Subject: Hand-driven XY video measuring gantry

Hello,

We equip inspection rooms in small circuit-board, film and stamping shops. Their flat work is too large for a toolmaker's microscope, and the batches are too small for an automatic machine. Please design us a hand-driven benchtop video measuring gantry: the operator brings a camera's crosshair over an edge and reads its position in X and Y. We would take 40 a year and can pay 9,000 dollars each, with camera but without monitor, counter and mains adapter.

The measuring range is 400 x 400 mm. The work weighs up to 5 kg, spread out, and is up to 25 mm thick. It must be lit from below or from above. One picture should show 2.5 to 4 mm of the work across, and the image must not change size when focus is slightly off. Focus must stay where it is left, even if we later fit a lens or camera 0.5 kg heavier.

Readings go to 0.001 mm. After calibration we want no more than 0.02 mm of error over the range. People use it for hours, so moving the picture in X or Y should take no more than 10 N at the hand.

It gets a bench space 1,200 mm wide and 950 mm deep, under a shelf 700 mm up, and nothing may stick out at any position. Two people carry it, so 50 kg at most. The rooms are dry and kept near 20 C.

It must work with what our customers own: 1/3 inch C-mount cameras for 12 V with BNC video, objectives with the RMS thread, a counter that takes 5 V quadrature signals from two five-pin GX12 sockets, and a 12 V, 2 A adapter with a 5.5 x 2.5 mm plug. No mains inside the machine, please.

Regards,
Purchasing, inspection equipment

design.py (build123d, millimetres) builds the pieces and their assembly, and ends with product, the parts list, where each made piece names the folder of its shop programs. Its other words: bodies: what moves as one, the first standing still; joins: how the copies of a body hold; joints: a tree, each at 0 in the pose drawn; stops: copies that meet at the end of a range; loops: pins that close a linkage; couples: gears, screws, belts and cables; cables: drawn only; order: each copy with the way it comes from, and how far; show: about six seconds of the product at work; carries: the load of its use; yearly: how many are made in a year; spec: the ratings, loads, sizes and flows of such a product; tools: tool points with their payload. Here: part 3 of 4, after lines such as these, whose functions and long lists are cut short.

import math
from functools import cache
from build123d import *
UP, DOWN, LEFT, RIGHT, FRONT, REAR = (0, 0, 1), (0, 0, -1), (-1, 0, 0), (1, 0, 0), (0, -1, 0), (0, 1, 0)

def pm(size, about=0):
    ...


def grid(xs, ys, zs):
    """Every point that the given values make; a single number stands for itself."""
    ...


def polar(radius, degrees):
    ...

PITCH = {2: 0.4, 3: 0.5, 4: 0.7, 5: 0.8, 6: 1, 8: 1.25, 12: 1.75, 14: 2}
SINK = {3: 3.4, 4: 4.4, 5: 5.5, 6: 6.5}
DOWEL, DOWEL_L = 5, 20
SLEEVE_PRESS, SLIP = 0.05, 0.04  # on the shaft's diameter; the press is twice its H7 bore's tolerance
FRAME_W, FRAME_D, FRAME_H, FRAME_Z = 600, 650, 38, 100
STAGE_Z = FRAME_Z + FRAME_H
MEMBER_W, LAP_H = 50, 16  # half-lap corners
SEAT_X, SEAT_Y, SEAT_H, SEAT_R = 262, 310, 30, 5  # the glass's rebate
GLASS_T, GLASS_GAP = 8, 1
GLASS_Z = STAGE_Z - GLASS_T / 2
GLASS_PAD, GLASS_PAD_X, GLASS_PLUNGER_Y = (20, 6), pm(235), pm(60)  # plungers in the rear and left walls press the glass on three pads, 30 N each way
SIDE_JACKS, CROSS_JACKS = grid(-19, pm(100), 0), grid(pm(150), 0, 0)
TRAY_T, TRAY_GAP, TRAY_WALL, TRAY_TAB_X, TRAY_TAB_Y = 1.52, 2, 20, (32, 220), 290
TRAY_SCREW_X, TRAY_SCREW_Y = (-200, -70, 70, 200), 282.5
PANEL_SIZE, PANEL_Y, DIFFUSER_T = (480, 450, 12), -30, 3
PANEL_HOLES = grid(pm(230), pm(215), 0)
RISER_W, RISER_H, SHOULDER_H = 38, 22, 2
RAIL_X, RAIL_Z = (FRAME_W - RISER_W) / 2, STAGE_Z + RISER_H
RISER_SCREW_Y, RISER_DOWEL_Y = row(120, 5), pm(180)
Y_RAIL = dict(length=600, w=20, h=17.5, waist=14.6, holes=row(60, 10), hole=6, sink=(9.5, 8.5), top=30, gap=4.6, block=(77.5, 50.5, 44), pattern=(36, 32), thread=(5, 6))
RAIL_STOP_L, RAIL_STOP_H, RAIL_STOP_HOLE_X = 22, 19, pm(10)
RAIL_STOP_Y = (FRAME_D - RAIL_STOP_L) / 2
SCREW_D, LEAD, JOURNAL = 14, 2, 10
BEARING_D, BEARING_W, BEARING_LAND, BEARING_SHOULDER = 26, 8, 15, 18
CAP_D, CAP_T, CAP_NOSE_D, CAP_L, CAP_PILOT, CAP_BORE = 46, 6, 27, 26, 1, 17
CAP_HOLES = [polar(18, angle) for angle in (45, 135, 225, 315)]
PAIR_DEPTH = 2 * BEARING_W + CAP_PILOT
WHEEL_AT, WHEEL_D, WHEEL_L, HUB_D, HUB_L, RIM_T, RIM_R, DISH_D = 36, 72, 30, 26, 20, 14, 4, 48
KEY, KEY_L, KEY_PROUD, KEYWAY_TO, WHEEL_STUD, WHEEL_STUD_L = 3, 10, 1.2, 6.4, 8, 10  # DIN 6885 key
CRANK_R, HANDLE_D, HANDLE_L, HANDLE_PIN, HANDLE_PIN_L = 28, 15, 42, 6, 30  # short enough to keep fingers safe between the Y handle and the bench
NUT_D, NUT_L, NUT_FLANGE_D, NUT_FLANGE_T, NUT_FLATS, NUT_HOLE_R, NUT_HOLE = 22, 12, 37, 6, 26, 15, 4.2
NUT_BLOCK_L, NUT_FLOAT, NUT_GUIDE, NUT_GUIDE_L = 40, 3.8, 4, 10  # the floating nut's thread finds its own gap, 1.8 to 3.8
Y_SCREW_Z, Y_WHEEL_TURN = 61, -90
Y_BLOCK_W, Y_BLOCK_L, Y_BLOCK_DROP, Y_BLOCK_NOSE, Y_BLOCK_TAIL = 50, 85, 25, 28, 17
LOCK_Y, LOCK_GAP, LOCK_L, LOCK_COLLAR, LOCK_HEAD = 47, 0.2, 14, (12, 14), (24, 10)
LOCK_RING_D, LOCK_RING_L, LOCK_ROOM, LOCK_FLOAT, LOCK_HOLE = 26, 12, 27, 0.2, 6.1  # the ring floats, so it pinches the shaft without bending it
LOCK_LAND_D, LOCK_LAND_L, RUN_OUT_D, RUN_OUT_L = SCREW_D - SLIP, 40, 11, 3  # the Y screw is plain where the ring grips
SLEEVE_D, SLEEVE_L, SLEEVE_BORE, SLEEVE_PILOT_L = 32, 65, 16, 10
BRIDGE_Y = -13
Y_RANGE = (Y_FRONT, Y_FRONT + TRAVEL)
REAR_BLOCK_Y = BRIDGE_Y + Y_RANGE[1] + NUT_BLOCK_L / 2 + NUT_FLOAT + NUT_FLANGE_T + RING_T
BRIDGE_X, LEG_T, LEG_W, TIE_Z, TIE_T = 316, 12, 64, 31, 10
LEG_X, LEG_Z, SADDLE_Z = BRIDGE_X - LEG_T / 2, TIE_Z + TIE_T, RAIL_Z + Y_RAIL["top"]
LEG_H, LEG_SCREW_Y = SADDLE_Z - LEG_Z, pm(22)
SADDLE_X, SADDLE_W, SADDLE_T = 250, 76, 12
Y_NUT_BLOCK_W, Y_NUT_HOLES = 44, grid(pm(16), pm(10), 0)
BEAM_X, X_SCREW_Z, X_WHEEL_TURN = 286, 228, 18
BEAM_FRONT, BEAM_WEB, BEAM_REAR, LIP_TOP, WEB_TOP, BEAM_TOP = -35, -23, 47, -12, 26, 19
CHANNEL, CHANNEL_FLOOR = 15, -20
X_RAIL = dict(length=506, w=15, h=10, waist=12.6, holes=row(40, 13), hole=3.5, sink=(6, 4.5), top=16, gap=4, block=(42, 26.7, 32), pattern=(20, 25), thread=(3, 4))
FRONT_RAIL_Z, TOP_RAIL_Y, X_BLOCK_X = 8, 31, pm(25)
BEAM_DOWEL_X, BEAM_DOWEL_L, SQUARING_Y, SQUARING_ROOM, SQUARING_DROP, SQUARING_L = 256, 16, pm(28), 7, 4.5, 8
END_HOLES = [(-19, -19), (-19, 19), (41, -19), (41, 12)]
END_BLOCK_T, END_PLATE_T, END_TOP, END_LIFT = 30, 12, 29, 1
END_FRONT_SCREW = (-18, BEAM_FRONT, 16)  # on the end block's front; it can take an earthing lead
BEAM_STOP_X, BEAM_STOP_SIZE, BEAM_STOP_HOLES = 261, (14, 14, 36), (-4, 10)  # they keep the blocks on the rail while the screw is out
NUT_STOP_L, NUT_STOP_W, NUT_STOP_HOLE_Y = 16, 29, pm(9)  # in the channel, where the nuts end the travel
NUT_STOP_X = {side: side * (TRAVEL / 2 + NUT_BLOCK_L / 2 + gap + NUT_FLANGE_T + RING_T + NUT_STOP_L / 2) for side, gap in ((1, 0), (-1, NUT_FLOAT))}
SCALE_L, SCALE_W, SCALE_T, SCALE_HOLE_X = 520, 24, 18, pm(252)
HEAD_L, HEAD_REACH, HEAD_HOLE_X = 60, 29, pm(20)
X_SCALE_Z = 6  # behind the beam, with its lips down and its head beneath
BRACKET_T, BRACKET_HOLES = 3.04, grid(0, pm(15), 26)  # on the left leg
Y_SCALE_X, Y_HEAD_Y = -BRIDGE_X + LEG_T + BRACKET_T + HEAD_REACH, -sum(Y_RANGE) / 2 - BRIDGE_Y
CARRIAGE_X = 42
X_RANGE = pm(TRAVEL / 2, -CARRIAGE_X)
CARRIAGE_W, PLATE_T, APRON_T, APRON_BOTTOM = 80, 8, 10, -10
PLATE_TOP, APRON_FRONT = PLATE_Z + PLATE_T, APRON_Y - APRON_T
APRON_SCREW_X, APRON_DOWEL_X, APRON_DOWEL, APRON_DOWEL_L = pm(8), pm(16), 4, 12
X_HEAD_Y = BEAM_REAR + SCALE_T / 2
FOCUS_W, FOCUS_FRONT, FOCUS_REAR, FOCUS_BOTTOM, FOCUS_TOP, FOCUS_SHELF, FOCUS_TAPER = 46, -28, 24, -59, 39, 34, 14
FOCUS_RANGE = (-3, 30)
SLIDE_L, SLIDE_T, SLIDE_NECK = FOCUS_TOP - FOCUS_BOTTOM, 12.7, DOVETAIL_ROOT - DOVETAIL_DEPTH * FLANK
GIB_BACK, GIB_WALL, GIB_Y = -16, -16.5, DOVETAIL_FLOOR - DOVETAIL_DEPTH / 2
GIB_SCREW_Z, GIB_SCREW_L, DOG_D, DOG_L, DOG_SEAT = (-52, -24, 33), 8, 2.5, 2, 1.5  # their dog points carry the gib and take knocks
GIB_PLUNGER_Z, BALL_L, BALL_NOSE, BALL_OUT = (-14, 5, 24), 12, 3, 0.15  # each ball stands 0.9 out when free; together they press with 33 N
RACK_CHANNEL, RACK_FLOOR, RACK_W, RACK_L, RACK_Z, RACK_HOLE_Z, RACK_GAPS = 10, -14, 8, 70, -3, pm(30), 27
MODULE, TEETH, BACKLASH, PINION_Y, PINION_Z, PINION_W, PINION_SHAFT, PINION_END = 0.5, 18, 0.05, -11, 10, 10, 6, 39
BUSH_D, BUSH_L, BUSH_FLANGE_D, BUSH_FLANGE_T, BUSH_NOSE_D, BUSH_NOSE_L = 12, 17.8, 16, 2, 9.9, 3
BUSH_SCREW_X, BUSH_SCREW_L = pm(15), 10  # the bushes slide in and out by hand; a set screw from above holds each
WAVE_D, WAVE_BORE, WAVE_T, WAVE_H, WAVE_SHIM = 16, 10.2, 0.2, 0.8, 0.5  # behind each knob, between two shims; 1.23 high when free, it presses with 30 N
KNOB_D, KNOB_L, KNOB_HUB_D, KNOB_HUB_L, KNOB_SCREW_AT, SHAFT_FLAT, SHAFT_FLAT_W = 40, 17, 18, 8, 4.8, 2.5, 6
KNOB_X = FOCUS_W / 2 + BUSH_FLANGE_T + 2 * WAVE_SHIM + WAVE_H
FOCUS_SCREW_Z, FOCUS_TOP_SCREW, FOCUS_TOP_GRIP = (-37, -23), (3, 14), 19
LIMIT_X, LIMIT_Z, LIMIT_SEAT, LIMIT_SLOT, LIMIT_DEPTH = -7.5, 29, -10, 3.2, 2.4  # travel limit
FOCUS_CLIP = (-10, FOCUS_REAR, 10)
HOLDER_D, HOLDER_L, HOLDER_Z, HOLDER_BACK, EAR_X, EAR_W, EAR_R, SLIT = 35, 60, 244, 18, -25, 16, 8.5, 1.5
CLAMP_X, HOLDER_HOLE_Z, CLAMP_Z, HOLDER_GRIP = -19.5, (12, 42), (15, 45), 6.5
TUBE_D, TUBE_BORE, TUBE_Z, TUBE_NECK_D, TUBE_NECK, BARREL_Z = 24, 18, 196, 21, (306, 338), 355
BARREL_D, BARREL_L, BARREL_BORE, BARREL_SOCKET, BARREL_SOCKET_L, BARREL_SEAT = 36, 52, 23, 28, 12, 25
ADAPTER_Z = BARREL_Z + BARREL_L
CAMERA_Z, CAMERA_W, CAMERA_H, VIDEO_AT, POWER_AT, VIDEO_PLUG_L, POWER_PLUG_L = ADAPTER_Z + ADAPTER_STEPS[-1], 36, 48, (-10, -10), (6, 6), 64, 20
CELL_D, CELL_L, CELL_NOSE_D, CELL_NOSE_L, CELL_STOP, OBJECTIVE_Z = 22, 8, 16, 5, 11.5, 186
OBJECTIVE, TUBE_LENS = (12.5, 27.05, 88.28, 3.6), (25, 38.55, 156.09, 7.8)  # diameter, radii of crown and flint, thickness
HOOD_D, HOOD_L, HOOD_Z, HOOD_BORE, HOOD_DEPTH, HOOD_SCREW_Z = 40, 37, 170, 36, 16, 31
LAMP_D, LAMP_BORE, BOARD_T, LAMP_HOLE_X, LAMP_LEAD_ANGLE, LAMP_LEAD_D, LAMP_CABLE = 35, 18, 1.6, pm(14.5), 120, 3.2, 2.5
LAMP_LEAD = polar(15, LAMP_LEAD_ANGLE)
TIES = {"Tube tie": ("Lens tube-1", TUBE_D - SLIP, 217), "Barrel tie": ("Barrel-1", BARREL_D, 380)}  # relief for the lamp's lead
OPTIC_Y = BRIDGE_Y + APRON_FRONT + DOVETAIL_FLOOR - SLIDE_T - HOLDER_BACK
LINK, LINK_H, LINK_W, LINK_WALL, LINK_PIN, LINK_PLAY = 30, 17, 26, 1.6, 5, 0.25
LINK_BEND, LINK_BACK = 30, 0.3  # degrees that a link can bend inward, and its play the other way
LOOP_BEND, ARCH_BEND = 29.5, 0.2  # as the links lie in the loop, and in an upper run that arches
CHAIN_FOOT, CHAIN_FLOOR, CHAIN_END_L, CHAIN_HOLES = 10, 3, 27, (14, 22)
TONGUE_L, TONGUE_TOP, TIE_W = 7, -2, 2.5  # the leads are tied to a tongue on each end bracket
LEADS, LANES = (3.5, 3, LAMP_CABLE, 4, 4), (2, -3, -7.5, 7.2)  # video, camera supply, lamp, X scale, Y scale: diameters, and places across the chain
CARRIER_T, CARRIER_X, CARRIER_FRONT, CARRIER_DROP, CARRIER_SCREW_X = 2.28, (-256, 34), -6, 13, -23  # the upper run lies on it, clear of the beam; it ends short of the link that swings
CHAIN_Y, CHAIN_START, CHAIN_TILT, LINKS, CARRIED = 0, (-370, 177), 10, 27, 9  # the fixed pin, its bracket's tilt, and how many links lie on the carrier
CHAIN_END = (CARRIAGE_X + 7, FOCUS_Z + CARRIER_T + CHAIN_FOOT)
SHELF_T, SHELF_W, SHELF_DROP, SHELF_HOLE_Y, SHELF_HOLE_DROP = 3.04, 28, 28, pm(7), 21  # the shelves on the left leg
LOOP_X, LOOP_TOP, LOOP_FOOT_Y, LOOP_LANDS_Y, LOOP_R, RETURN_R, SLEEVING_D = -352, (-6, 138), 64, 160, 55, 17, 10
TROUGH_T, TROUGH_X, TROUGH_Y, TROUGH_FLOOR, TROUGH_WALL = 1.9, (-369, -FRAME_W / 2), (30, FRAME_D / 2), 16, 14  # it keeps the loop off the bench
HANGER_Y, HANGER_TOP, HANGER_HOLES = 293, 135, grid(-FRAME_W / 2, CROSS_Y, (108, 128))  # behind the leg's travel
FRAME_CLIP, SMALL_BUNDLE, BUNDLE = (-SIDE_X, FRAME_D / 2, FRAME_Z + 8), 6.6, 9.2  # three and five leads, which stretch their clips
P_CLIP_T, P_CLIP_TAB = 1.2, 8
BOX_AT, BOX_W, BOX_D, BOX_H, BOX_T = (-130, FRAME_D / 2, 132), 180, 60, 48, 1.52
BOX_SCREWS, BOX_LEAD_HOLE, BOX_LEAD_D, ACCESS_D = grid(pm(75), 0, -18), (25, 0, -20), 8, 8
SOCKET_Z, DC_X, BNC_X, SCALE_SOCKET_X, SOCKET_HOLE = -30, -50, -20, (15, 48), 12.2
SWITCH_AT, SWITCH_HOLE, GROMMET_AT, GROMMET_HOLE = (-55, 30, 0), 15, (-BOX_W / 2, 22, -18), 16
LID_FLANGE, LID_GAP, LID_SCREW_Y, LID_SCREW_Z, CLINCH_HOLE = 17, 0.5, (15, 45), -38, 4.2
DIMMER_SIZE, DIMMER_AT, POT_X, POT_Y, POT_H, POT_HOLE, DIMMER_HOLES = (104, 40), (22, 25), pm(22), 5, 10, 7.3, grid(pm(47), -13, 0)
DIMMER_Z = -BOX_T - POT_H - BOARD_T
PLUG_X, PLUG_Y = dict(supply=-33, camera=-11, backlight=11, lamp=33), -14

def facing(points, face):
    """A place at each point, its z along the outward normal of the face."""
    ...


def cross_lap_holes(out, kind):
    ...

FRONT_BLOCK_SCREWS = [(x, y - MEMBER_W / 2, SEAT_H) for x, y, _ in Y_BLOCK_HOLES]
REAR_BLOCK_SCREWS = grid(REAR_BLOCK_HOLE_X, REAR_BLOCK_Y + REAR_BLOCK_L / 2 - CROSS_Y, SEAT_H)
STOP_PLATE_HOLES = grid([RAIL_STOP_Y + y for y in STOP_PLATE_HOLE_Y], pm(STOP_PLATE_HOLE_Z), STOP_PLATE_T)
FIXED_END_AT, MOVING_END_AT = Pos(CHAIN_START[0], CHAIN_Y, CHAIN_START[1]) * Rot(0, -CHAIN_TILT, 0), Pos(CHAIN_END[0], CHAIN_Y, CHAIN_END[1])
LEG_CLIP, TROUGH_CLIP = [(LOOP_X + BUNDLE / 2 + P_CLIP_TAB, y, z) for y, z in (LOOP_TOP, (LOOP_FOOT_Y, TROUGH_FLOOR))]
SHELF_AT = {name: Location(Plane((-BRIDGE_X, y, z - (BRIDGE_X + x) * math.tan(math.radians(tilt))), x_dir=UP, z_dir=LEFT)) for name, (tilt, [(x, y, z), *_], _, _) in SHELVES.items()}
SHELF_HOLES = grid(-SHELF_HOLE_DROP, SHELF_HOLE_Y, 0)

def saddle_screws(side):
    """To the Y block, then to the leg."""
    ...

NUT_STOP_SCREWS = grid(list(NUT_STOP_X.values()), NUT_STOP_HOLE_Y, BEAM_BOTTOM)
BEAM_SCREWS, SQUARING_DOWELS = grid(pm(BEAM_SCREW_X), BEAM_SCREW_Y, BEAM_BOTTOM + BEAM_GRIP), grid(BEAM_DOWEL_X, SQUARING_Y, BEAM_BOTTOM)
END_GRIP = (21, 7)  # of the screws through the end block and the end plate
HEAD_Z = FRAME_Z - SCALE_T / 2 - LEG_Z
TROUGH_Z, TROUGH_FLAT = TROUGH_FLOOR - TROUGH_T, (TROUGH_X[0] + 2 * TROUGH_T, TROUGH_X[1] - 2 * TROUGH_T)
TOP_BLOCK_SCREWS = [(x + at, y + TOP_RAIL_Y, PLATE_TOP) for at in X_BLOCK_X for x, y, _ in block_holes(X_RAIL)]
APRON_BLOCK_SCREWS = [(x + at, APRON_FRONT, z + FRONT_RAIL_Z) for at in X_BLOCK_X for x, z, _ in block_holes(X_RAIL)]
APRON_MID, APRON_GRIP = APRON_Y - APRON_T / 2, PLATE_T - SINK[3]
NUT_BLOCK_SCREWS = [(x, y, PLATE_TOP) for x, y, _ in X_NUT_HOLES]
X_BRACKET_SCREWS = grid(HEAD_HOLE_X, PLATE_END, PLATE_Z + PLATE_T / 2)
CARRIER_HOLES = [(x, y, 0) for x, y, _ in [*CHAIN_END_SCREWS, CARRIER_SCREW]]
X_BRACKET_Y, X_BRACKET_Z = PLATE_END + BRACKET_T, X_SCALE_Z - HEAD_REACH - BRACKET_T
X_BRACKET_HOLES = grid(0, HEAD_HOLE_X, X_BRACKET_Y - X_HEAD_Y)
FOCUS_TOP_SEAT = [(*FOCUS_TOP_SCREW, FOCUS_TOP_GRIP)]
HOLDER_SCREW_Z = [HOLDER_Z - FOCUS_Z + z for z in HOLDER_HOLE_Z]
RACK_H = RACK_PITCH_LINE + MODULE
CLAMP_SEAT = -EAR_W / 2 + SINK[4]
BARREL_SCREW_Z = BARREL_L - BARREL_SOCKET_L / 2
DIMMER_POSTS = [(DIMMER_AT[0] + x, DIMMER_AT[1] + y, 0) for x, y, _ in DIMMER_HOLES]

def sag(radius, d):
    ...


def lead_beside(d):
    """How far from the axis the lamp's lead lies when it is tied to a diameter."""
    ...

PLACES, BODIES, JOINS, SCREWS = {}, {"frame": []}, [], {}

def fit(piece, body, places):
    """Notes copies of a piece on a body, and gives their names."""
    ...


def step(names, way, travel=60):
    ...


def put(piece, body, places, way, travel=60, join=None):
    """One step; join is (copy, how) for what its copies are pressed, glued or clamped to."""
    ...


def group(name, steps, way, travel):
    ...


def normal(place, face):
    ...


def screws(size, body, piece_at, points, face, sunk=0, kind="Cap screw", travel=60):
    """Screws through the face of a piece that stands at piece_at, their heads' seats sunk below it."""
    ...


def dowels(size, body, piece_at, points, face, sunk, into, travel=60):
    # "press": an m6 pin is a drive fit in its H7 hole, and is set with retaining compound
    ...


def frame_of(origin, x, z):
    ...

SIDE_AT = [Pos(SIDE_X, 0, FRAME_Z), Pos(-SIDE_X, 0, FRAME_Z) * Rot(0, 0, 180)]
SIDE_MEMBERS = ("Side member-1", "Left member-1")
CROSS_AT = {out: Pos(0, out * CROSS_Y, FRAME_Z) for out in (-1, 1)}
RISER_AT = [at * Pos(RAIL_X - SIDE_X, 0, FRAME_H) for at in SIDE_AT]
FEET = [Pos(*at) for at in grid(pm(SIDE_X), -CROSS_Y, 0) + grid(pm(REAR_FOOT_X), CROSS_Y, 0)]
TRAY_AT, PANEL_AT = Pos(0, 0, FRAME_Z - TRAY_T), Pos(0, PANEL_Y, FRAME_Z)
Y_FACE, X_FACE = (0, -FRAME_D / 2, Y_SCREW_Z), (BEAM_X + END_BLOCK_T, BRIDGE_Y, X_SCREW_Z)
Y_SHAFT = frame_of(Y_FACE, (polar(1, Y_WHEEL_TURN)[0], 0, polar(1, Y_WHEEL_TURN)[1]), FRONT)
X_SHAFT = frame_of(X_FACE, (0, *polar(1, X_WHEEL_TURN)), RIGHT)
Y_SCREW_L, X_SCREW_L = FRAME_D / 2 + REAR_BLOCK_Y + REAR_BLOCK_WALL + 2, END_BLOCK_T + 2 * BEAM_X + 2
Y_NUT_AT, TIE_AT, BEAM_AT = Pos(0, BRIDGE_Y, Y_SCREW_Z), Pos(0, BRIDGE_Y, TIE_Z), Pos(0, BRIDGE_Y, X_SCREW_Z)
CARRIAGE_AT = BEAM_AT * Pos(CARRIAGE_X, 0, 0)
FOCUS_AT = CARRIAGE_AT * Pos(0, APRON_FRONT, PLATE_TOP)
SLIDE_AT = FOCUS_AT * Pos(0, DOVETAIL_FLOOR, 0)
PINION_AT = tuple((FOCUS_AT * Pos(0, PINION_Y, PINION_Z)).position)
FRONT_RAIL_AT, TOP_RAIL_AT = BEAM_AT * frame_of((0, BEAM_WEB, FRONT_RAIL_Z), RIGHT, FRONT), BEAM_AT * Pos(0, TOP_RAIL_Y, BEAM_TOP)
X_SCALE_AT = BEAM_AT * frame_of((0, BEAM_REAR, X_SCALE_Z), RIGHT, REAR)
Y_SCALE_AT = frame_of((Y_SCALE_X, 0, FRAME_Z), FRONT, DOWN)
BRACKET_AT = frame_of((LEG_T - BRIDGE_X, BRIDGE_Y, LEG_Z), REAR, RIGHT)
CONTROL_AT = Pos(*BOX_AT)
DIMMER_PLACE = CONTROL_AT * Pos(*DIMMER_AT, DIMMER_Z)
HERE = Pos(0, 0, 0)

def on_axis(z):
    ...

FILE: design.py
def build_frame():
    steps = [put("Front member", "frame", CROSS_AT[-1], UP), put("Side member", "frame", SIDE_AT[0], UP), put("Left member", "frame", SIDE_AT[1], UP), put("Rear member", "frame", CROSS_AT[1], DOWN)]
    for out, member in ((-1, "Front member-1"), (1, "Rear member-1")):
        steps += [dowels((DOWEL, DOWEL_L), "frame", CROSS_AT[out], cross_lap_holes(out, -1), DOWN, 3, member), screws((6, 25), "frame", CROSS_AT[out], cross_lap_holes(out, 1), DOWN)]
    steps += build_stage()
    for k, foot in enumerate(FEET):
        parts = [step(fit("Foot pad", "frame", foot) + fit("Foot stud", "frame", foot), UP), put("Foot nut", "frame", foot * Pos(0, 0, FRAME_Z - 10.8), UP)]
        steps += group(f"foot {k + 1}", parts, DOWN, 40)
    for k, at in enumerate(RISER_AT):
        rail = Pos(at.position.X, 0, RAIL_Z) * Rot(0, 0, 90)
        stops = [at * Pos(0, y, RISER_H) * Rot(0, 0, 180 * (y < 0)) for y in pm(RAIL_STOP_Y)]
        steps += [put("Riser", "frame", at, UP),
                  *[dowels((DOWEL, DOWEL_L), "frame", at, [(0, y, RISER_H)], UP, RISER_H - DOWEL_L / 2, into) for y, into in zip(RISER_DOWEL_Y, (SIDE_MEMBERS[k], f"Riser-{k + 1}"))],
                  screws((6, 25), "frame", at, grid(0, RISER_SCREW_Y, RISER_H), UP, SINK[6]),
                  put("Y rail", "frame", rail, UP),
                  screws((5, 20), "frame", rail, grid(Y_RAIL["holes"], 0, Y_RAIL["h"]), UP, Y_RAIL["sink"][1]),
                  put("Y block", "bridge", rail * Pos(BRIDGE_Y, 0, 0), FRONT, 400),
                  put("Rail stop", "frame", stops, UP),
                  screws((5, 25), "frame", at, grid(RAIL_STOP_HOLE_X, pm(RAIL_STOP_Y), RISER_H + RAIL_STOP_H), UP, SINK[5])]
    plate = frame_of((FRAME_W / 2, 0, RAIL_Z), REAR, RIGHT)
    return [*steps, put("Stop plate", "frame", plate, RIGHT), put("Bright screw M3x8", "frame", [plate * at for at in facing(STOP_PLATE_HOLES, UP)], RIGHT)]


def build_stage():
    steps = group("light box", [
        put("Light tray", "frame", TRAY_AT, UP),
        put("Light panel", "frame", PANEL_AT, UP),
        screws((4, 6), "frame", PANEL_AT, PANEL_HOLES, DOWN, -TRAY_T, "Button screw"),
        put("Diffuser", "frame", PANEL_AT * Pos(0, 0, PANEL_SIZE[2]), UP),
        screws((4, 8), "frame", PANEL_AT * Pos(0, 0, PANEL_SIZE[2] + DIFFUSER_T), PANEL_HOLES, UP, kind="Button screw")], DOWN, 130)
    steps.append(screws((4, 8), "frame", TRAY_AT, grid(TRAY_SCREW_X, pm(TRAY_SCREW_Y), 0), DOWN, kind="Button screw"))
    jacks = [at * jack for group_at, points in ((SIDE_AT, SIDE_JACKS), (CROSS_AT.values(), CROSS_JACKS)) for at in group_at for jack in facing(points, DOWN)]
    return steps + [put("Levelling screw", "frame", [jack * Pos(0, 0, 10 + GLASS_T - FRAME_H) for jack in jacks], DOWN),
                    put("Scale", "frame", Y_SCALE_AT, DOWN),
                    screws((4, 20), "frame", Y_SCALE_AT, grid(SCALE_HOLE_X, 0, SCALE_T), UP, 6)]


def build_glass():
    """It slides in under the bridge and lies in the rebate, where the levelling screws can lift it. These and the plungers get threadlocker."""
    JOINS.extend(["Stage glass-1", member, "rests"] for member in ("Front member-1", "Rear member-1", *SIDE_MEMBERS))
    edge_x, edge_y = SEAT_X - GLASS_GAP, SEAT_Y - GLASS_GAP
    return [put("Glass pad", "frame", facing(grid(GLASS_PAD_X, -SEAT_Y, GLASS_Z), REAR), REAR, 20, ("Front member-1", "glue")),
            put("Glass pad", "frame", frame_of((SEAT_X, 0, GLASS_Z), REAR, LEFT), LEFT, 20, ("Side member-1", "glue")),
            {"put": fit("Stage glass", "frame", Pos(0, 0, STAGE_Z - GLASS_T)), "path": [(0, 0, GLASS_T + 2), (0, -FRAME_D - 110, 0)]},
            put("Glass plunger", "frame", facing(grid(GLASS_PAD_X, edge_y, GLASS_Z), REAR), REAR),
            put("Glass plunger", "frame", facing(grid(-edge_x, GLASS_PLUNGER_Y, GLASS_Z), LEFT), LEFT)]


def build_nuts(piece, body, at, fixed):
    """The anti-backlash pair in its block. The guide screws get threadlocker."""
    out = lambda way, reach: at * frame_of(Vector(fixed) * (way * reach), UP, Vector(fixed) * way)
    back, holes = tuple(-Vector(fixed)), grid(pm(NUT_HOLE_R), 0, 0)
    return [put(piece, body, at, UP),
            put("Lead nut", body, out(1, NUT_BLOCK_L / 2), fixed),
            screws((4, 12), body, out(1, NUT_BLOCK_L / 2), holes, UP, -NUT_FLANGE_T),
            put("Nut spring", body, out(-1, NUT_L - NUT_BLOCK_L / 2), back),
            put("Lead nut", body, out(-1, NUT_BLOCK_L / 2 + NUT_FLOAT), back),
            put("Nut guide screw", body, [out(-1, NUT_BLOCK_L / 2) * Pos(*hole) for hole in holes], back)]


def bearing(kind, fixed, turning, place, way):
    return step(fit(f"{kind} outer ring", fixed, place) + fit(f"{kind} inner ring", turning, place), way)


def build_drive(axis, fixed, shaft, length):
    """Bearings, cap and handwheel on a lead screw that is in place. The dome nut and the handle's screw get threadlocker."""
    turning, out = f"{axis} screw", normal(shaft, UP)
    back, cap, crank = tuple(-Vector(out)), facing([shaft.position], out)[0], shaft * Pos(CRANK_R, 0, WHEEL_AT + WHEEL_L)
    return [*[bearing("Thrust bearing", fixed, turning, shaft * Pos(0, 0, k * BEARING_W - PAIR_DEPTH), out) | {"travel": 100} for k in (0, 1)],
            bearing("Tail bearing", fixed, turning, shaft * Pos(0, 0, -length - BEARING_W), back),
            put("Circlip", turning, shaft * Pos(0, 0, -length - BEARING_W - 1.05), back),
            put("Bearing cap", fixed, cap, out, 90),
            screws((4, 12), fixed, cap, [(x, y, CAP_T) for x, y in CAP_HOLES], UP),
            put("Spacer", turning, shaft * Pos(0, 0, -CAP_PILOT), out, 90),
            put("Key", turning, shaft * frame_of((JOURNAL / 2 + KEY_PROUD - KEY, 0, WHEEL_AT + HUB_L / 2), UP, RIGHT), normal(shaft, RIGHT), 12),
            put("Handwheel", turning, shaft * Pos(0, 0, WHEEL_AT), out),
            put("Washer M8", turning, shaft * Pos(0, 0, WHEEL_AT + HUB_L), out),
            put("Dome nut", turning, shaft * Pos(0, 0, WHEEL_AT + HUB_L + 1.6), out),
            *group(f"{axis} handle", [put("Handle", f"{axis} handle", crank * Pos(0, 0, 0.15), out), put("Shoulder screw", turning, crank, out)], out, 30)]


def build_bridge():
    """The saddles' screws to the blocks are tightened last, once the tie plate has set their spacing."""
    steps = []
    for side, name in ((1, "Right"), (-1, "Left")):
        at = Pos(side * RAIL_X, BRIDGE_Y, SADDLE_Z)
        to_block, to_leg = saddle_screws(side)
        steps += [put(f"{name} saddle", "bridge", at, UP), screws((5, 12), "bridge", at, to_block, UP, SINK[5])]
        leg = put(f"{name} leg", "bridge", Pos(side * LEG_X, BRIDGE_Y, LEG_Z), (side, 0, 0))
        if side < 0:
            head = Y_SCALE_AT * Pos(-BRIDGE_Y - Y_HEAD_Y, 0, 0)
            steps += [put("Read head", "bridge", head, LEFT), put("Head bracket", "bridge", BRACKET_AT, LEFT),
                      screws((4, 10), "bridge", BRACKET_AT, grid([Y_HEAD_Y + y for y in HEAD_HOLE_X], HEAD_Z, 0), DOWN), leg,
                      screws((4, 10), "bridge", BRACKET_AT, [(y, z, BRACKET_T) for _, y, z in BRACKET_HOLES], UP)]
        else:
            steps.append(leg)
        steps += [dowels((DOWEL, DOWEL_L), "bridge", at, [(side * (LEG_X - RAIL_X), 0, SADDLE_T)], UP, SADDLE_T - DOWEL_L / 2, f"{name} leg-1"), screws((5, 16), "bridge", at, to_leg, UP, SINK[5])]
    tie = [*build_nuts("Y nut block", "bridge", Y_NUT_AT, FRONT), put("Nut shim", "bridge", TIE_AT * Pos(0, 0, TIE_T), DOWN), put("Tie plate", "bridge", TIE_AT, DOWN),
           screws((5, 16), "bridge", TIE_AT, Y_NUT_HOLES, DOWN, SINK[5])]
    return [*steps, *group("tie", tie, DOWN, 80),
            *[dowels((DOWEL, DOWEL_L), "bridge", TIE_AT, [(side * LEG_X, 0, 0)], DOWN, 0, f"{name} leg-1") for side, name in ((1, "Right"), (-1, "Left"))],
            screws((5, 16), "bridge", TIE_AT, grid(pm(LEG_X), LEG_SCREW_Y, 0), DOWN, SINK[5])]


LOCK_AT = Pos(*Y_FACE) * frame_of((0, LOCK_Y, -LOCK_LAND_D / 2 - LOCK_GAP), RIGHT, DOWN)


def build_y_drive():
    sleeve_at, rear = Pos(*Y_FACE) * frame_of((0, Y_BLOCK_L, 0), RIGHT, REAR), Pos(0, REAR_BLOCK_Y, Y_SCREW_Z)
    front = [put("Front block", "frame", Pos(*Y_FACE), UP), put("Lock ring", "frame", Pos(*Y_FACE) * frame_of((0, LOCK_Y, 0), DOWN, REAR), REAR),
             put("Stop sleeve", "frame", sleeve_at, REAR, join=("Front block-1", "press")), put("Stop ring", "frame", sleeve_at * Pos(0, 0, SLEEVE_L), REAR, join=("Stop sleeve-1", "glue"))]
    tail = [put("Rear block", "frame", rear, UP), put("Stop ring", "frame", rear * frame_of((0, 0, 0), RIGHT, FRONT), FRONT, join=("Rear block-1", "glue"))]
    return [*group("front block", front, DOWN, 80), screws((6, 35), "frame", CROSS_AT[-1], FRONT_BLOCK_SCREWS, UP, SINK[6]),
            put("Y lead screw", "Y screw", Y_SHAFT, FRONT, 760),
            *group("rear block", tail, REAR, 70), screws((6, 35), "frame", CROSS_AT[1], REAR_BLOCK_SCREWS, UP, SINK[6]),
            *build_drive("Y", "frame", Y_SHAFT, Y_SCREW_L), put("Lock screw", "lock", LOCK_AT, DOWN, 30)]


def build_beam():
    beam = [put("Beam", "bridge", BEAM_AT, UP)]
    for k, (side, x) in enumerate(NUT_STOP_X.items()):
        inward, at = (-side, 0, 0), BEAM_AT * Pos(x, 0, 0)
        beam += [put("Nut stop", "bridge", at, UP), put("Stop ring", "bridge", at * facing([(-side * NUT_STOP_L / 2, 0, 0)], inward)[0], inward, join=(f"Nut stop-{k + 1}", "glue"))]
    beam += [screws((5, 12), "bridge", BEAM_AT, NUT_STOP_SCREWS, DOWN), dowels((DOWEL, BEAM_DOWEL_L), "bridge", BEAM_AT, SQUARING_DOWELS, DOWN, -BEAM_DOWEL_L / 2, "Beam-1")]
    for name, at, length in (("Front rail", FRONT_RAIL_AT, 12), ("Top rail", TOP_RAIL_AT, 12)):
        beam += [put(name, "bridge", at, normal(at, UP)), screws((3, length), "bridge", at, grid(X_RAIL["holes"], 0, X_RAIL["h"]), UP, X_RAIL["sink"][1]),
                 *[put(f"{name} block", "carriage", at * Pos(CARRIAGE_X + x, 0, 0), RIGHT, 330) for x in X_BLOCK_X]]
    steps = [*group("beam", beam, UP, 80), dowels((DOWEL, BEAM_DOWEL_L), "bridge", BEAM_AT, [(-BEAM_DOWEL_X, 0, CHANNEL_FLOOR)], UP, 0, "Left saddle-1"),
             *[screws((4, SQUARING_L), "bridge", BEAM_AT, [(x, y, z - SQUARING_DROP)], face, -DOWEL / 2 - SQUARING_L, "Set screw") for (x, y, z), face in zip(SQUARING_DOWELS, (FRONT, REAR))],
             screws((6, 25), "bridge", BEAM_AT, BEAM_SCREWS, UP)]
    for side in (1, -1):
        at = BEAM_AT * Pos(side * BEAM_STOP_X, BEAM_WEB, FRONT_RAIL_Z) * Rot(0, 90 - 90 * side, 0)
        steps += [put("Beam stop", "bridge", at, FRONT), screws((3, 16), "bridge", at, grid(0, -BEAM_STOP_SIZE[1], BEAM_STOP_HOLES), FRONT, 4)]
    return steps + [put("Scale", "bridge", X_SCALE_AT, REAR), screws((4, 20), "bridge", X_SCALE_AT, grid(SCALE_HOLE_X, 0, SCALE_T), UP, 6),
                    put("Read head", "carriage", X_SCALE_AT * Pos(CARRIAGE_X, 0, 0), DOWN, 25)]

def build_carriage():
    at, end_at = CARRIAGE_AT, BEAM_AT * Pos(-BEAM_X - END_PLATE_T, 0, 0)
    plate = [*build_nuts("X nut block", "carriage", at, RIGHT), put("Carriage plate", "carriage", at, UP), screws((4, 12), "carriage", at, NUT_BLOCK_SCREWS, UP, SINK[4])]
    end_screws, bracket = [(0, y, z) for y, z in END_HOLES], at * frame_of((0, X_BRACKET_Y, X_BRACKET_Z), UP, FRONT)
    return [*group("carriage plate", plate, UP, 80), screws((3, 8), "carriage", at, TOP_BLOCK_SCREWS, UP, SINK[3]),
            put("X head bracket", "carriage", bracket, REAR), screws((4, 10), "carriage", at, X_BRACKET_SCREWS, REAR, -BRACKET_T),
            screws((4, 10), "carriage", bracket, X_BRACKET_HOLES, LEFT, travel=20),
            put("Apron", "carriage", at, FRONT), screws((3, 8), "carriage", at, APRON_BLOCK_SCREWS, FRONT, APRON_T - APRON_GRIP),
            dowels((APRON_DOWEL, APRON_DOWEL_L), "carriage", at, grid(APRON_DOWEL_X, APRON_MID, PLATE_TOP), UP, PLATE_T - APRON_DOWEL_L / 2, "Apron-1"),
            screws((4, 12), "carriage", at, grid(APRON_SCREW_X, APRON_MID, PLATE_TOP), UP, SINK[4]),
            put("End block", "bridge", Pos(*X_FACE), RIGHT), screws((4, 30), "bridge", Pos(*X_FACE), end_screws, RIGHT, END_BLOCK_T - END_GRIP[0]),
            put("Bright screw M4x8", "bridge", Pos(*X_FACE) * facing([END_FRONT_SCREW], FRONT)[0], FRONT),
            put("X lead screw", "X screw", X_SHAFT, LEFT, 720),
            put("End plate", "bridge", end_at, LEFT), screws((4, 16), "bridge", end_at, end_screws, LEFT, END_PLATE_T - END_GRIP[1]),
            *build_drive("X", "bridge", X_SHAFT, X_SCREW_L)]


def build_focus():
    """The gib's screws and plungers are set from the left with the slide in place; the screws get threadlocker."""
    at, rack_at = FOCUS_AT, SLIDE_AT * Pos(0, 0, RACK_Z)
    sides = [frame_of(PINION_AT, REAR, RIGHT), frame_of(PINION_AT, FRONT, LEFT)]
    slide = [put("Focus slide", "focus", SLIDE_AT, UP), put("Lens holder", "focus", on_axis(HOLDER_Z), FRONT),
             screws((4, 12), "focus", SLIDE_AT, grid(0, 0, HOLDER_SCREW_Z), REAR, SLIDE_T - HOLDER_GRIP),
             put("Rack", "focus", rack_at, REAR), screws((3, 8), "focus", rack_at, grid(0, RACK_H, RACK_HOLE_Z), REAR, SINK[3])]
    steps = [put("Focus block", "carriage", at, UP, 120), screws((4, 16), "carriage", at, grid(0, RACK_FLOOR, FOCUS_SCREW_Z), FRONT, SINK[4]), screws((5, 25), "carriage", at, FOCUS_TOP_SEAT, UP),
             put("Gib", "carriage", at, FRONT), put("Gib screw", "carriage", [at * seat for seat in facing(grid(GIB_BACK + DOG_SEAT - GIB_SCREW_L, GIB_Y, GIB_SCREW_Z), LEFT)], LEFT),
             *group("slide", slide, UP, 120), put("Gib plunger", "carriage", [at * seat for seat in facing(grid(GIB_BACK, GIB_Y, GIB_PLUNGER_Z), LEFT)], LEFT)]
    limit = screws((3, 12), "carriage", at, [(LIMIT_X, LIMIT_SEAT, LIMIT_Z)], REAR)
    steps += [limit, put("Pinion", "pinion", sides[0], RIGHT, 80), *[put("Pinion bush", "carriage", side * Pos(0, 0, FOCUS_W / 2), normal(side, UP)) for side in sides],
              screws((4, BUSH_SCREW_L), "carriage", at, grid(BUSH_SCREW_X, PINION_Y, PINION_Z + (BUSH_D - SLIP) / 2 + BUSH_SCREW_L), UP, kind="Set screw")]
    for side in sides:
        out, knob, wave = normal(side, UP), side * Pos(0, 0, KNOB_X), side * Pos(0, 0, KNOB_X - WAVE_SHIM - WAVE_H)
        steps += [put("Shim ring", "carriage", wave * Pos(0, 0, -WAVE_SHIM), out), put("Wave washer", "pinion", wave, out), put("Shim ring", "pinion", wave * Pos(0, 0, WAVE_H), out),
                  put("Focus knob", "pinion", knob, out), put("Friction screw", "pinion", knob * Pos(0, 0, KNOB_L), out),
                  screws((4, 6), "pinion", knob, [(0, SHAFT_FLAT + 6, KNOB_SCREW_AT)], REAR, kind="Set screw")]
    return steps, limit["put"][0]


LAMP_AT = on_axis(HOOD_Z + HOOD_DEPTH) * Rot(180, 0, 0)
TUBE_LENS_Z = BARREL_Z + BARREL_SEAT + TUBE_LENS[3] - sag(TUBE_LENS[2], TUBE_LENS[0]) - sag(TUBE_LENS[1], BARREL_BORE)


def build_microscope():
    radial = lambda z, reach, length: [screws((3, length), "focus", on_axis(z), [Vector(face) * (reach + length)], face, kind="Set screw", travel=12) for face in (REAR, LEFT)]
    hood = [put("Lamp hood", "focus", on_axis(HOOD_Z), UP), put("Lamp board", "focus", LAMP_AT, DOWN), screws((2, 6), "focus", LAMP_AT, grid(LAMP_HOLE_X, 0, BOARD_T), UP)]
    camera = on_axis(CAMERA_Z)
    objective = [put("Objective cell", "focus", on_axis(TUBE_Z), UP), put("Objective lens", "focus", on_axis(OBJECTIVE_Z), UP, join=("Objective cell-1", "glue")),
                 put("Aperture stop", "focus", on_axis(TUBE_Z), UP, join=("Objective cell-1", "glue"))]
    scope = [put("Lens tube", "focus", on_axis(TUBE_Z), UP), *group("objective", objective, DOWN, 60),
             put("Barrel", "focus", on_axis(BARREL_Z), UP), put("Tube lens", "focus", on_axis(TUBE_LENS_Z) * Rot(180, 0, 0), UP, join=("Barrel-1", "glue")),
             put("Camera adapter", "focus", on_axis(ADAPTER_Z), UP), *radial(BARREL_Z + BARREL_SCREW_Z, (BARREL_SOCKET - SLIP) / 2, 4),
             step(fit("Camera", "focus", camera) + fit("Camera switches", "focus", camera), UP)]
    JOINS.extend([["Lens holder-1", "Lens tube-1", "clamp"], *[[f"{name}-1", on, "tie"] for name, (on, _, _) in TIES.items()]])
    # "press": the BNC plug locks by its bayonet, and the supply plug is held by its socket's spring
    video, power = [camera * Pos(*at, CAMERA_H) for at in (VIDEO_AT, POWER_AT)]
    return [*group("microscope", scope, UP, 150), screws((4, 10), "focus", on_axis(HOLDER_Z), grid(CLAMP_X, CLAMP_SEAT, CLAMP_Z), FRONT),
            *group("lamp", hood, DOWN, 27), *radial(HOOD_Z + HOOD_SCREW_Z, (TUBE_D - SLIP) / 2, 8),
            *[{"put": fit(name, "focus", on_axis(z) * Rot(0, 0, LAMP_LEAD_ANGLE)), "in_place": "tied"} for name, (_, _, z) in TIES.items()],
            put("Video adapter", "focus", video, UP, join=("Camera-1", "press")), put("Video boot", "focus", video, UP), put("Power plug", "focus", power, UP, join=("Camera-1", "press"))]


def chain_headings(shift):
    """Each link's heading when the carriage has gone on by shift: the lower run, the loop, a run that rises from it, and the level links on the carrier."""
    first, span = 180 + CHAIN_TILT, (CHAIN_END[0] + shift - CHAIN_START[0], CHAIN_END[1] - CHAIN_START[1])
    upper = lambda left, rise: max(min(rise, 0) if left <= CARRIED else rise, -ARCH_BEND * left)
    headings = lambda start, rise: [min(first, max(upper(LINKS - k, rise), first - LOOP_BEND * (k - start))) for k in range(LINKS)]
    miss = lambda start, rise: [sum(polar(LINK, a)[i] for a in headings(start, rise)) - span[i] for i in (0, 1)]
    start, rise = (LINKS - first / LOOP_BEND - 1 - span[0] / LINK) / 2, 0.0
    for _ in range(30):
        (ex, ez), h = miss(start, rise), 1e-5
        (ax, az), (bx, bz) = [[(u - v) / h for u, v in zip(miss(*near), (ex, ez))] for near in ((start + h, rise), (start, rise + h))]
        start, rise = start - (ex * bz - ez * bx) / (ax * bz - az * bx), rise - (ax * ez - az * ex) / (ax * bz - az * bx)
    return headings(start, rise)


def chain_bends(shift):
    headings = [180 + CHAIN_TILT, *chain_headings(shift)]
    return [a - b for a, b in zip(headings, headings[1:])]


def link_places():
    headings = chain_headings(0)
    pin = lambda k, i: CHAIN_START[i] + sum(polar(LINK, a)[i] for a in headings[:k])
    return [Pos(pin(k, 0), CHAIN_Y, pin(k, 1)) * Rot(0, -heading, 0) for k, heading in enumerate(headings)]


LINK_AT, LINK_BODIES = link_places(), [f"link {k + 1}" for k in range(LINKS)]
TIE_X, TROUGH_AT = CHAIN_END_L + TONGUE_L / 2, Pos(0, 0, TROUGH_Z)
CLIPS = {"carriage": (FOCUS_AT * frame_of(FOCUS_CLIP, DOWN, REAR), SMALL_BUNDLE), "leg": (Pos(*LEG_CLIP), BUNDLE), "trough": (Pos(*TROUGH_CLIP), BUNDLE), "frame": (frame_of(FRAME_CLIP, DOWN, REAR), BUNDLE)}


def nuts_under(m, body, at, points):
    return put(f"Nut M{m}", body, [at * nut for nut in facing(points, DOWN)], normal(at, DOWN))


def chain_bracket(piece, body, at, length):
    return [put(piece, body, at, normal(at, UP)), screws((3, length), body, at, grid(CHAIN_HOLES, 0, CHAIN_FLOOR - CHAIN_FOOT), UP, kind="Button screw")]


def cable_clip(where, body, sheet=0):
    """A clip and its screw; with a nut, where it stands on sheet of that thickness."""
    at, d = CLIPS[where]
    steps = [put("Cable clip" if d == BUNDLE else "Small cable clip", body, at, normal(at, UP), 15), screws((4, 10), body, at, [(0, 0, 2 * P_CLIP_T)], UP, kind="Button screw", travel=15)]
    return steps + ([nuts_under(4, body, at, [(0, 0, -sheet)])] if sheet else [])


def on_shelf(name, steps):
    return [*group(name.lower(), [put(name, "bridge", SHELF_AT[name], UP), *steps], LEFT, 60), screws((4, 10), "bridge", SHELF_AT[name], SHELF_HOLES, UP, -SHELF_T, "Button screw")]


def build_cable_ways():
    carrier, under_shelf = CARRIAGE_AT * Pos(0, 0, PLATE_TOP + CARRIER_T), grid(CHAIN_HOLES, 0, -CHAIN_FOOT - SHELF_T)
    steps = [*group("trough", [put("Cable trough", "frame", TROUGH_AT, UP), *cable_clip("trough", "frame", TROUGH_T)], LEFT, 80), screws((4, 10), "frame", HERE, HANGER_HOLES, LEFT, -TROUGH_T),
             *on_shelf("Chain shelf", [*chain_bracket("Chain fixed end", "bridge", FIXED_END_AT, 10), nuts_under(3, "bridge", FIXED_END_AT, under_shelf)]),
             *on_shelf("Harness shelf", cable_clip("leg", "bridge", SHELF_T)),
             put("Chain carrier", "carriage", carrier, UP), screws((3, 8), "carriage", carrier, CARRIER_HOLES[-1:], UP, kind="Button screw"), *chain_bracket("Chain moving end", "carriage", MOVING_END_AT, 12)]
    # "opened": the links come snapped together, and the cables are laid in them
    steps += [{"put": fit("Chain link", body, at), "in_place": "opened"} for body, at in zip(LINK_BODIES, LINK_AT)]
    for bracket, body, at in (("Chain fixed end-1", "bridge", FIXED_END_AT), ("Chain moving end-1", "carriage", MOVING_END_AT)):
        steps.append({"put": fit("Chain tie", body, at * Pos(TIE_X, 0, 0)), "in_place": "tied"})
        JOINS.append([steps[-1]["put"][0], bracket, "tie"])
    return [*steps, *cable_clip("carriage", "carriage"), *cable_clip("frame", "frame")]


SOCKETS = [("Supply socket", DC_X), ("Video socket", BNC_X), *[("Scale socket", x) for x in SCALE_SOCKET_X]]
POT_AT = [DIMMER_PLACE * Pos(x, POT_Y, BOARD_T) for x in POT_X]
POT_BODIES = ("backlight knob", "lamp knob")


def build_control_box():
    at = CONTROL_AT
    board = [put("Dimmer board", "frame", DIMMER_PLACE, UP)]
    for pot, body in zip(POT_AT, POT_BODIES):
        board.append(step(fit("Potentiometer", "frame", pot) + fit("Potentiometer shaft", body, pot), UP))
        JOINS.append([board[-1]["put"][0], "Dimmer board-1", "solder"])
    board += [put("Standoff", "frame", [DIMMER_PLACE * Pos(x, y, BOARD_T) for x, y, _ in DIMMER_HOLES], UP), screws((3, 6), "frame", DIMMER_PLACE, DIMMER_HOLES, DOWN, kind="Button screw")]
    box = [put("Control box", "frame", at, UP), *group("dimmer", board, DOWN, 80), screws((3, 6), "frame", at, DIMMER_POSTS, UP, kind="Button screw")]
    for pot, body in zip(POT_AT, POT_BODIES):
        knob = pot * Pos(0, 0, POT_H + BOX_T + 1.5)
        box += [put("Potentiometer nut", "frame", pot * Pos(0, 0, POT_H + BOX_T), UP), put("Dimmer knob", body, knob, UP), screws((3, 4), body, knob, [(0, -7, 6)], FRONT, kind="Set screw")]
    for name, x in SOCKETS:
        outside, inside = [at * facing([(x, y, SOCKET_Z)], face)[0] for y, face in ((BOX_D, REAR), (BOX_D - BOX_T, FRONT))]
        body_at, nut_at = (inside, outside) if name == "Scale socket" else (outside, inside)
        box += [put(name, "frame", body_at, normal(body_at, UP), 20), put("Socket nut", "frame", nut_at, normal(nut_at, UP), 20)]
    box += [step(fit("Power switch", "frame", at * Pos(*SWITCH_AT)) + fit("Rocker", "rocker", at * Pos(*SWITCH_AT)), UP), put("Grommet", "frame", at * facing([GROMMET_AT], LEFT)[0], LEFT),
            put("Small grommet", "frame", at * facing([BOX_LEAD_HOLE], FRONT)[0], FRONT)]
    JOINS.append(["Power switch-1", "Control box-1", "snap"])
    ends = [(face, grid(face[0] * BOX_W / 2, LID_SCREW_Y, LID_SCREW_Z)) for face in (LEFT, RIGHT)]
    lid = [put("Box lid", "frame", at * Pos(0, BOX_D / 2, -BOX_H), UP)]
    lid += [put("Clinch nut", "frame", [at * nut * Pos(0, 0, 2 * BOX_T) for nut in facing(points, tuple(-Vector(face)))], tuple(-Vector(face)), 10, ("Box lid-1", "press")) for face, points in ends]
    return [*group("control box", box, REAR, 40), screws((4, 10), "frame", at, BOX_SCREWS, REAR, -BOX_T, travel=30),
            *group("lid", lid, DOWN, 30), *[screws((3, 6), "frame", at, points, face, kind="Button screw", travel=15) for face, points in ends]]


ORDER = [*build_frame(), *build_bridge(), *build_y_drive(), *build_glass(), *build_beam(), *build_carriage()]
FOCUS_STEPS, LIMIT_SCREW = build_focus()
ORDER += [*FOCUS_STEPS, *build_microscope(), *build_control_box(), *build_cable_ways()]


# ================================================================ cables
def way(body, *points):
    """Points of a cable on one body, each (x, y, z, heading)."""
    return [[body, [round(v, 2) for v in point[:3]], [round(v, 3) for v in Vector(point[3]).normalized()]] for point in points]


def in_bundle(lead, d, body, *stations):
    """The leads lie round a bundle's rim, each against the next. A station is the bundle's centre, its heading, and a way across it."""
    reach = [(d - size) / 2 for size in LEADS]
    turn = sum(math.degrees(math.acos((a**2 + b**2 - (d - a - b) ** 2) / (2 * a * b))) for a, b in zip(reach[:lead], reach[1:]))
    u, v = polar(reach[lead], turn)
    return way(body, *[(*(Vector(at) + Vector(across) * u + Vector(across).cross(Vector(heading).normalized()) * v), heading) for at, heading, across in stations])


def clip_eye(where):
    at, d = CLIPS[where]
    return (at * Pos(-d / 2 - P_CLIP_TAB, 0, d / 2 + P_CLIP_T)).position


def through_clip(where, heading, across):
    return [(clip_eye(where) + Vector(heading) * along, heading, across) for along in pm(5)]


def through_chain(lead):
    """From the tie on the moving bracket to the tie on the fixed one."""
    rest = TONGUE_TOP + LEADS[lead] / 2
    point = lambda body, at, x, z, heading: way(body, (*(at * Pos(x, LANES[lead], z)).position, normal(at, heading)))[0]
    links = [point(body, at, LINK / 2, 0, LEFT) for body, at in zip(LINK_BODIES, LINK_AT)]
    return [point("carriage", MOVING_END_AT, CHAIN_END_L + TONGUE_L, rest, LEFT), *links[::-1], point("bridge", FIXED_END_AT, TIE_X + TIE_W / 2, rest, RIGHT)]


def down_the_leg(lead):
    """Out of the chain, forward off its shelf, and round under it to the leg's clip."""
    x, y, z = through_chain(lead)[-1][1]
    radius = 3.2 * min(LEADS) + 0.7 * (LANES[lead] - min(LANES))
    return way("bridge", (x + radius, y - radius, z + 1, FRONT), ((x + radius + LOOP_X + LANES[lead]) / 2, -46, (z + clip_eye("leg").Z) / 2, (-0.7, 0, -1)))


# The loop rolls at half the bridge's speed; its points are given to the frame
LOOP = [((LOOP_X, LOOP_LANDS_Y + LOOP_R, clip_eye("trough").Z + LOOP_R), DOWN, RIGHT), ((LOOP_X, LOOP_LANDS_Y, clip_eye("trough").Z), FRONT, RIGHT)]


def to_box(lead):
    """Through the rolling loop, round and back along the trough's floor, then up behind the frame."""
    x, y, z = clip_eye("trough") + Vector(FRONT) * 5
    back, grommet, (across, up) = x + 2 * RETURN_R, Vector(BOX_AT) + GROMMET_AT, polar(3.6, 72 * lead)
    return [*in_bundle(lead, BUNDLE, "bridge", *through_clip("leg", REAR, RIGHT)),
            *in_bundle(lead, BUNDLE, "frame", *LOOP, *through_clip("trough", FRONT, RIGHT), ((x + RETURN_R, y - RETURN_R, z), RIGHT, REAR), ((back, y, z), REAR, LEFT),
                       ((back, TROUGH_Y[1], z), REAR, LEFT), ((back, 358, 55), UP, LEFT), ((back, 342, 96), (0, -0.4, 1), LEFT), *through_clip("frame", RIGHT, UP)),
            *way("frame", *[(grommet.X + along, grommet.Y + across, grommet.Z + up, RIGHT) for along in (-4, 6)])]


def from_head(lead):
    """Down behind the optics with slack for the focus, through the clip, and round into the chain."""
    x, y, tail = CARRIAGE_X - 33 - 4 * lead, -73, CHAIN_END[0] + CHAIN_END_L + TONGUE_L
    clip = in_bundle(lead, SMALL_BUNDLE, "carriage", *through_clip("carriage", RIGHT, UP))
    radius = (LANES[lead] - clip[-1][1][1]) / 2
    return [*way("focus", (x, y, 400, DOWN)), *way("carriage", (x - 8, -48, 335, (-0.2, 0.5, -1))), *clip,
            *way("carriage", (tail, LANES[lead] - 2 * radius, 287, (1, 0, -0.1)), (tail + radius, LANES[lead] - radius, 284, (0, 1, -0.1)))]


def to_frame(lead):
    return [*through_chain(lead), *down_the_leg(lead), *to_box(lead)]


def in_tie(name):
    _, d, z = TIES[name]
    x, y = polar(lead_beside(d), LAMP_LEAD_ANGLE)
    return [(CARRIAGE_X + x, OPTIC_Y + y, height, UP) for height in pm(1.5, z)]


def in_box(*points):
    return way("frame", *[(BOX_AT[0] + x, BOX_AT[1] + y, BOX_AT[2] + z, heading) for x, y, z, heading in points])


def at_plug(name, heading=UP, pin=0):
    return (DIMMER_AT[0] + PLUG_X[name] + 1.25 * pin, DIMMER_AT[1] + PLUG_Y, DIMMER_Z - PLUG_H, heading)


def cable(d, *runs, finish="black rubber"):
    return {"d": d, "finish": finish, "through": sum(runs, [])}


PLUG_H = 7
CAMERA_TOP = CAMERA_Z + CAMERA_H
VIDEO_TOP = (CARRIAGE_X + VIDEO_AT[0], OPTIC_Y + VIDEO_AT[1], CAMERA_TOP + VIDEO_PLUG_L)
POWER_TOP = (CARRIAGE_X + POWER_AT[0], OPTIC_Y + POWER_AT[1], CAMERA_TOP + POWER_PLUG_L)
LAMP_PADS = (CARRIAGE_X + LAMP_LEAD[0], OPTIC_Y + LAMP_LEAD[1], HOOD_Z + HOOD_DEPTH)
X_HEAD_END = (CARRIAGE_X + HEAD_L / 2, BRIDGE_Y + X_HEAD_Y, X_SCREW_Z + X_SCALE_Z - HEAD_REACH + 8)
Y_HEAD_END = (Y_SCALE_X - HEAD_REACH + 8, BRIDGE_Y + Y_HEAD_Y - HEAD_L / 2, FRAME_Z - SCALE_T / 2)
SOCKET_THREAD, SCALE_NOSE = 12, 4
SOCKET_TAGS, SCALE_TAGS = BOX_D - SOCKET_THREAD, BOX_D - BOX_T - 2 - SCALE_NOSE
SWITCH_TABS = [(SWITCH_AT[0], SWITCH_AT[1] + y, -19) for y in pm(3.5)]
LEAD_X, LEAD_Z = BOX_LEAD_HOLE[0], BOX_LEAD_HOLE[2]

# Leads to camera, lamps and scales have two or more cores in one sheath, each drawn as one cable
CABLES = [
    cable(LEADS[0], way("focus", (*VIDEO_TOP, UP), (CARRIAGE_X - 4, -98, VIDEO_TOP[2] + 19, (0.3, 1, 0)), (CARRIAGE_X - 6, -64, VIDEO_TOP[2] - 15, (-0.35, 0.1, -1))),
          from_head(0), to_frame(0), in_box((-45, 21, -38, RIGHT), (BNC_X, SOCKET_TAGS, SOCKET_Z, REAR))),
    cable(LEADS[1], way("focus", (*POWER_TOP, UP), (POWER_TOP[0] - 18, POWER_TOP[1] + 15, POWER_TOP[2] + 12, (-1, 0.8, 0)), (CARRIAGE_X - 37, -73, POWER_TOP[2] - 25, DOWN)),
          from_head(1), to_frame(1), in_box((-45, 16, -33, RIGHT), (-2, 11, -35, RIGHT), at_plug("camera"))),
    cable(LAMP_CABLE, way("focus", (*LAMP_PADS, UP), (*LAMP_PADS[:2], HOOD_Z + HOOD_L, UP), *in_tie("Tube tie"), (CARRIAGE_X - 29, -103, 246, UP), (CARRIAGE_X - 29, -103, 312, UP),
                          *in_tie("Barrel tie"), (CARRIAGE_X - 28, -86, 413, (-0.8, 0.6, 0))),
          from_head(2), to_frame(2), in_box((-45, 10, -40, RIGHT), (38, 11, -41, RIGHT), at_plug("lamp"))),
    cable(LEADS[3], way("carriage", (*X_HEAD_END, RIGHT), (X_HEAD_END[0] + 26, 66, 232, (0.3, 0.3, 1)), (X_HEAD_END[0] + 34, 28, 281, (0, -1, 0.15))), to_frame(3),
          in_box((-45, 17, -43, RIGHT), (-5, 20, -42, RIGHT), (SCALE_SOCKET_X[0], SCALE_TAGS, SOCKET_Z, REAR)), finish="grey rubber"),
    cable(LEADS[4], way("bridge", (*Y_HEAD_END, FRONT), (-312, Y_HEAD_END[1] - 19, 91, LEFT), (-334, Y_HEAD_END[1] + 6, 101, (-0.2, 1, 0.7))), to_box(4),
          in_box((-45, 26, -43, RIGHT), (25, 20, -42, RIGHT), (SCALE_SOCKET_X[1], SCALE_TAGS, SOCKET_Z, REAR)), finish="grey rubber"),
    cable(2.5, way("frame", (BOX_AT[0] + LEAD_X, PANEL_Y + PANEL_SIZE[1] / 2, FRAME_Z + PANEL_SIZE[2] / 2, REAR)),
          in_box((LEAD_X, -MEMBER_W - 2, LEAD_Z, REAR), (LEAD_X, 3, LEAD_Z, REAR), (LEAD_X + 2, 30, -28, DOWN), (LEAD_X + 6, 20, -37, FRONT), at_plug("backlight"))),
    cable(1.6, in_box((DC_X - 2, SOCKET_TAGS, SOCKET_Z, FRONT), (*SWITCH_TABS[1], UP)), finish="red plastic"),
    cable(1.6, in_box((*SWITCH_TABS[0], DOWN), (-35, 20, -27, RIGHT), at_plug("supply", pin=-1)), finish="red plastic"),
    cable(1.6, in_box((DC_X + 2, SOCKET_TAGS, SOCKET_Z, FRONT), (-28, 27, -30, (1, -0.8, 0)), at_plug("supply", pin=1)), finish="black plastic"),
    # Braided sleeving holds the five leads together in the rolling loop
    cable(SLEEVING_D, way("bridge", (*(clip_eye("leg") + Vector(REAR) * 11), REAR)), way("frame", *[(*at, heading) for at, heading, _ in LOOP], (*(clip_eye("trough") + Vector(REAR) * 11), FRONT)), finish="black plastic"),
]


# ================================================================ motion
TURNS = 360 / LEAD
PINION_R = MODULE * TEETH / 2
LOCK_OFF, LOCK_TURN = [360 * v / PITCH[6] for v in ((LOCK_LAND_D - LOCK_RING_D) / 2 + LOCK_GAP, LOCK_GAP + (SCREW_D - LOCK_LAND_D) / 2)]  # on until the ring's play is taken up
POT_TURN, ROCKER_TILT = 150, 20
FREE_LINKS = (0, LINKS - CARRIED)  # they take up what the others leave


def joint(name, kind, on, moves, at, axis, **more):
    return {"name": name, "type": kind, "on": on, "moves": moves, "at": tuple(at), "axis": axis, **more}


JOINTS = [
    joint("Y", "slide", "frame", "bridge", (0, BRIDGE_Y, SADDLE_Z), REAR, range=Y_RANGE),
    joint("X", "slide", "bridge", "carriage", CARRIAGE_AT.position, RIGHT, range=X_RANGE),
    joint("Z", "slide", "carriage", "focus", SLIDE_AT.position, UP, range=FOCUS_RANGE),
    joint("Y wheel", "hinge", "frame", "Y screw", Y_FACE, FRONT, range=[TURNS * v for v in Y_RANGE]),
    joint("X wheel", "hinge", "bridge", "X screw", X_FACE, LEFT, range=[TURNS * v for v in X_RANGE]),
    joint("Y handle", "hinge", "Y screw", "Y handle", PLACES["Handle"][0].position, FRONT),
    joint("X handle", "hinge", "X screw", "X handle", PLACES["Handle"][1].position, RIGHT),
    joint("focus knob", "hinge", "carriage", "pinion", PINION_AT, LEFT, range=[math.degrees(v / PINION_R) for v in FOCUS_RANGE], holds_by=["Wave washer-1", "Shim ring-1"]),
    joint("Y lock", "screw", "frame", "lock", LOCK_AT.position, UP, pitch=PITCH[6], range=(LOCK_OFF, LOCK_TURN), comes_out=True),
    joint("power", "hinge", "frame", "rocker", Vector(BOX_AT) + SWITCH_AT, LEFT, range=(0, ROCKER_TILT), holds_by=["Power switch-1", "Rocker-1"]),
    *[joint(body, "hinge", "frame", body, at.position, DOWN, range=pm(POT_TURN), holds_by=[f"Potentiometer-{k + 1}", f"Potentiometer shaft-{k + 1}"]) for k, (body, at) in enumerate(zip(POT_BODIES, POT_AT))],
    # Every link bends one way only, the first in its bracket too: so the lower run stands out from the bracket and bears the loop.
    *[joint(body, "hinge", on, body, at.position, REAR, range=(round(-bend - LINK_BACK, 1), round(LINK_BEND - bend, 1)), limp=True)
      for body, on, at, bend in zip(LINK_BODIES, ["bridge", *LINK_BODIES], LINK_AT, chain_bends(0))],
]


def traverse(start, end, y_start, y_end, seconds):
    """Both wheels are cranked while the chain rolls along."""
    count, moves = math.ceil(abs(end - start) / 55), []
    for k in range(1, count + 1):
        x, y = start + (end - start) * k / count, y_start + (y_end - y_start) * k / count
        links = {body: round(now - drawn, 2) for n, (body, now, drawn) in enumerate(zip(LINK_BODIES, chain_bends(x), chain_bends(0))) if n not in FREE_LINKS}
        moves.append({"move": {"X wheel": TURNS * x, "Y wheel": TURNS * y, **links}, "seconds": round(seconds / count, 2), "steady": True})
    return moves


SHOW = [{"move": {"power": ROCKER_TILT, "backlight knob": 90, "lamp knob": 60}, "light": True, "seconds": 0.4},
        {"move": {"focus knob": math.degrees(FOCUS_RANGE[1] / PINION_R)}, "seconds": 0.6},
        *traverse(0, X_RANGE[1], 0, Y_RANGE[0], 1.2),
        {"move": {"focus knob": 0}, "seconds": 0.6},
        *traverse(X_RANGE[1], X_RANGE[0], Y_RANGE[0], Y_RANGE[1], 2.4),
        *traverse(X_RANGE[0], 0, Y_RANGE[1], 0, 1.3)]


# ================================================================ pieces
ALU, SHEET_ALU, BRASS, BRONZE, STAINLESS, STEEL_SHEET = "aluminium 6061-T6", "aluminium 5052-H32", "brass C360", "phosphor bronze", "stainless steel 303", "steel DC01"
BRIGHT, DARK, BLACK, WHITE = "anodised aluminium", "#3a3b3e anodised aluminium", "#17181a anodised aluminium", "white paint"
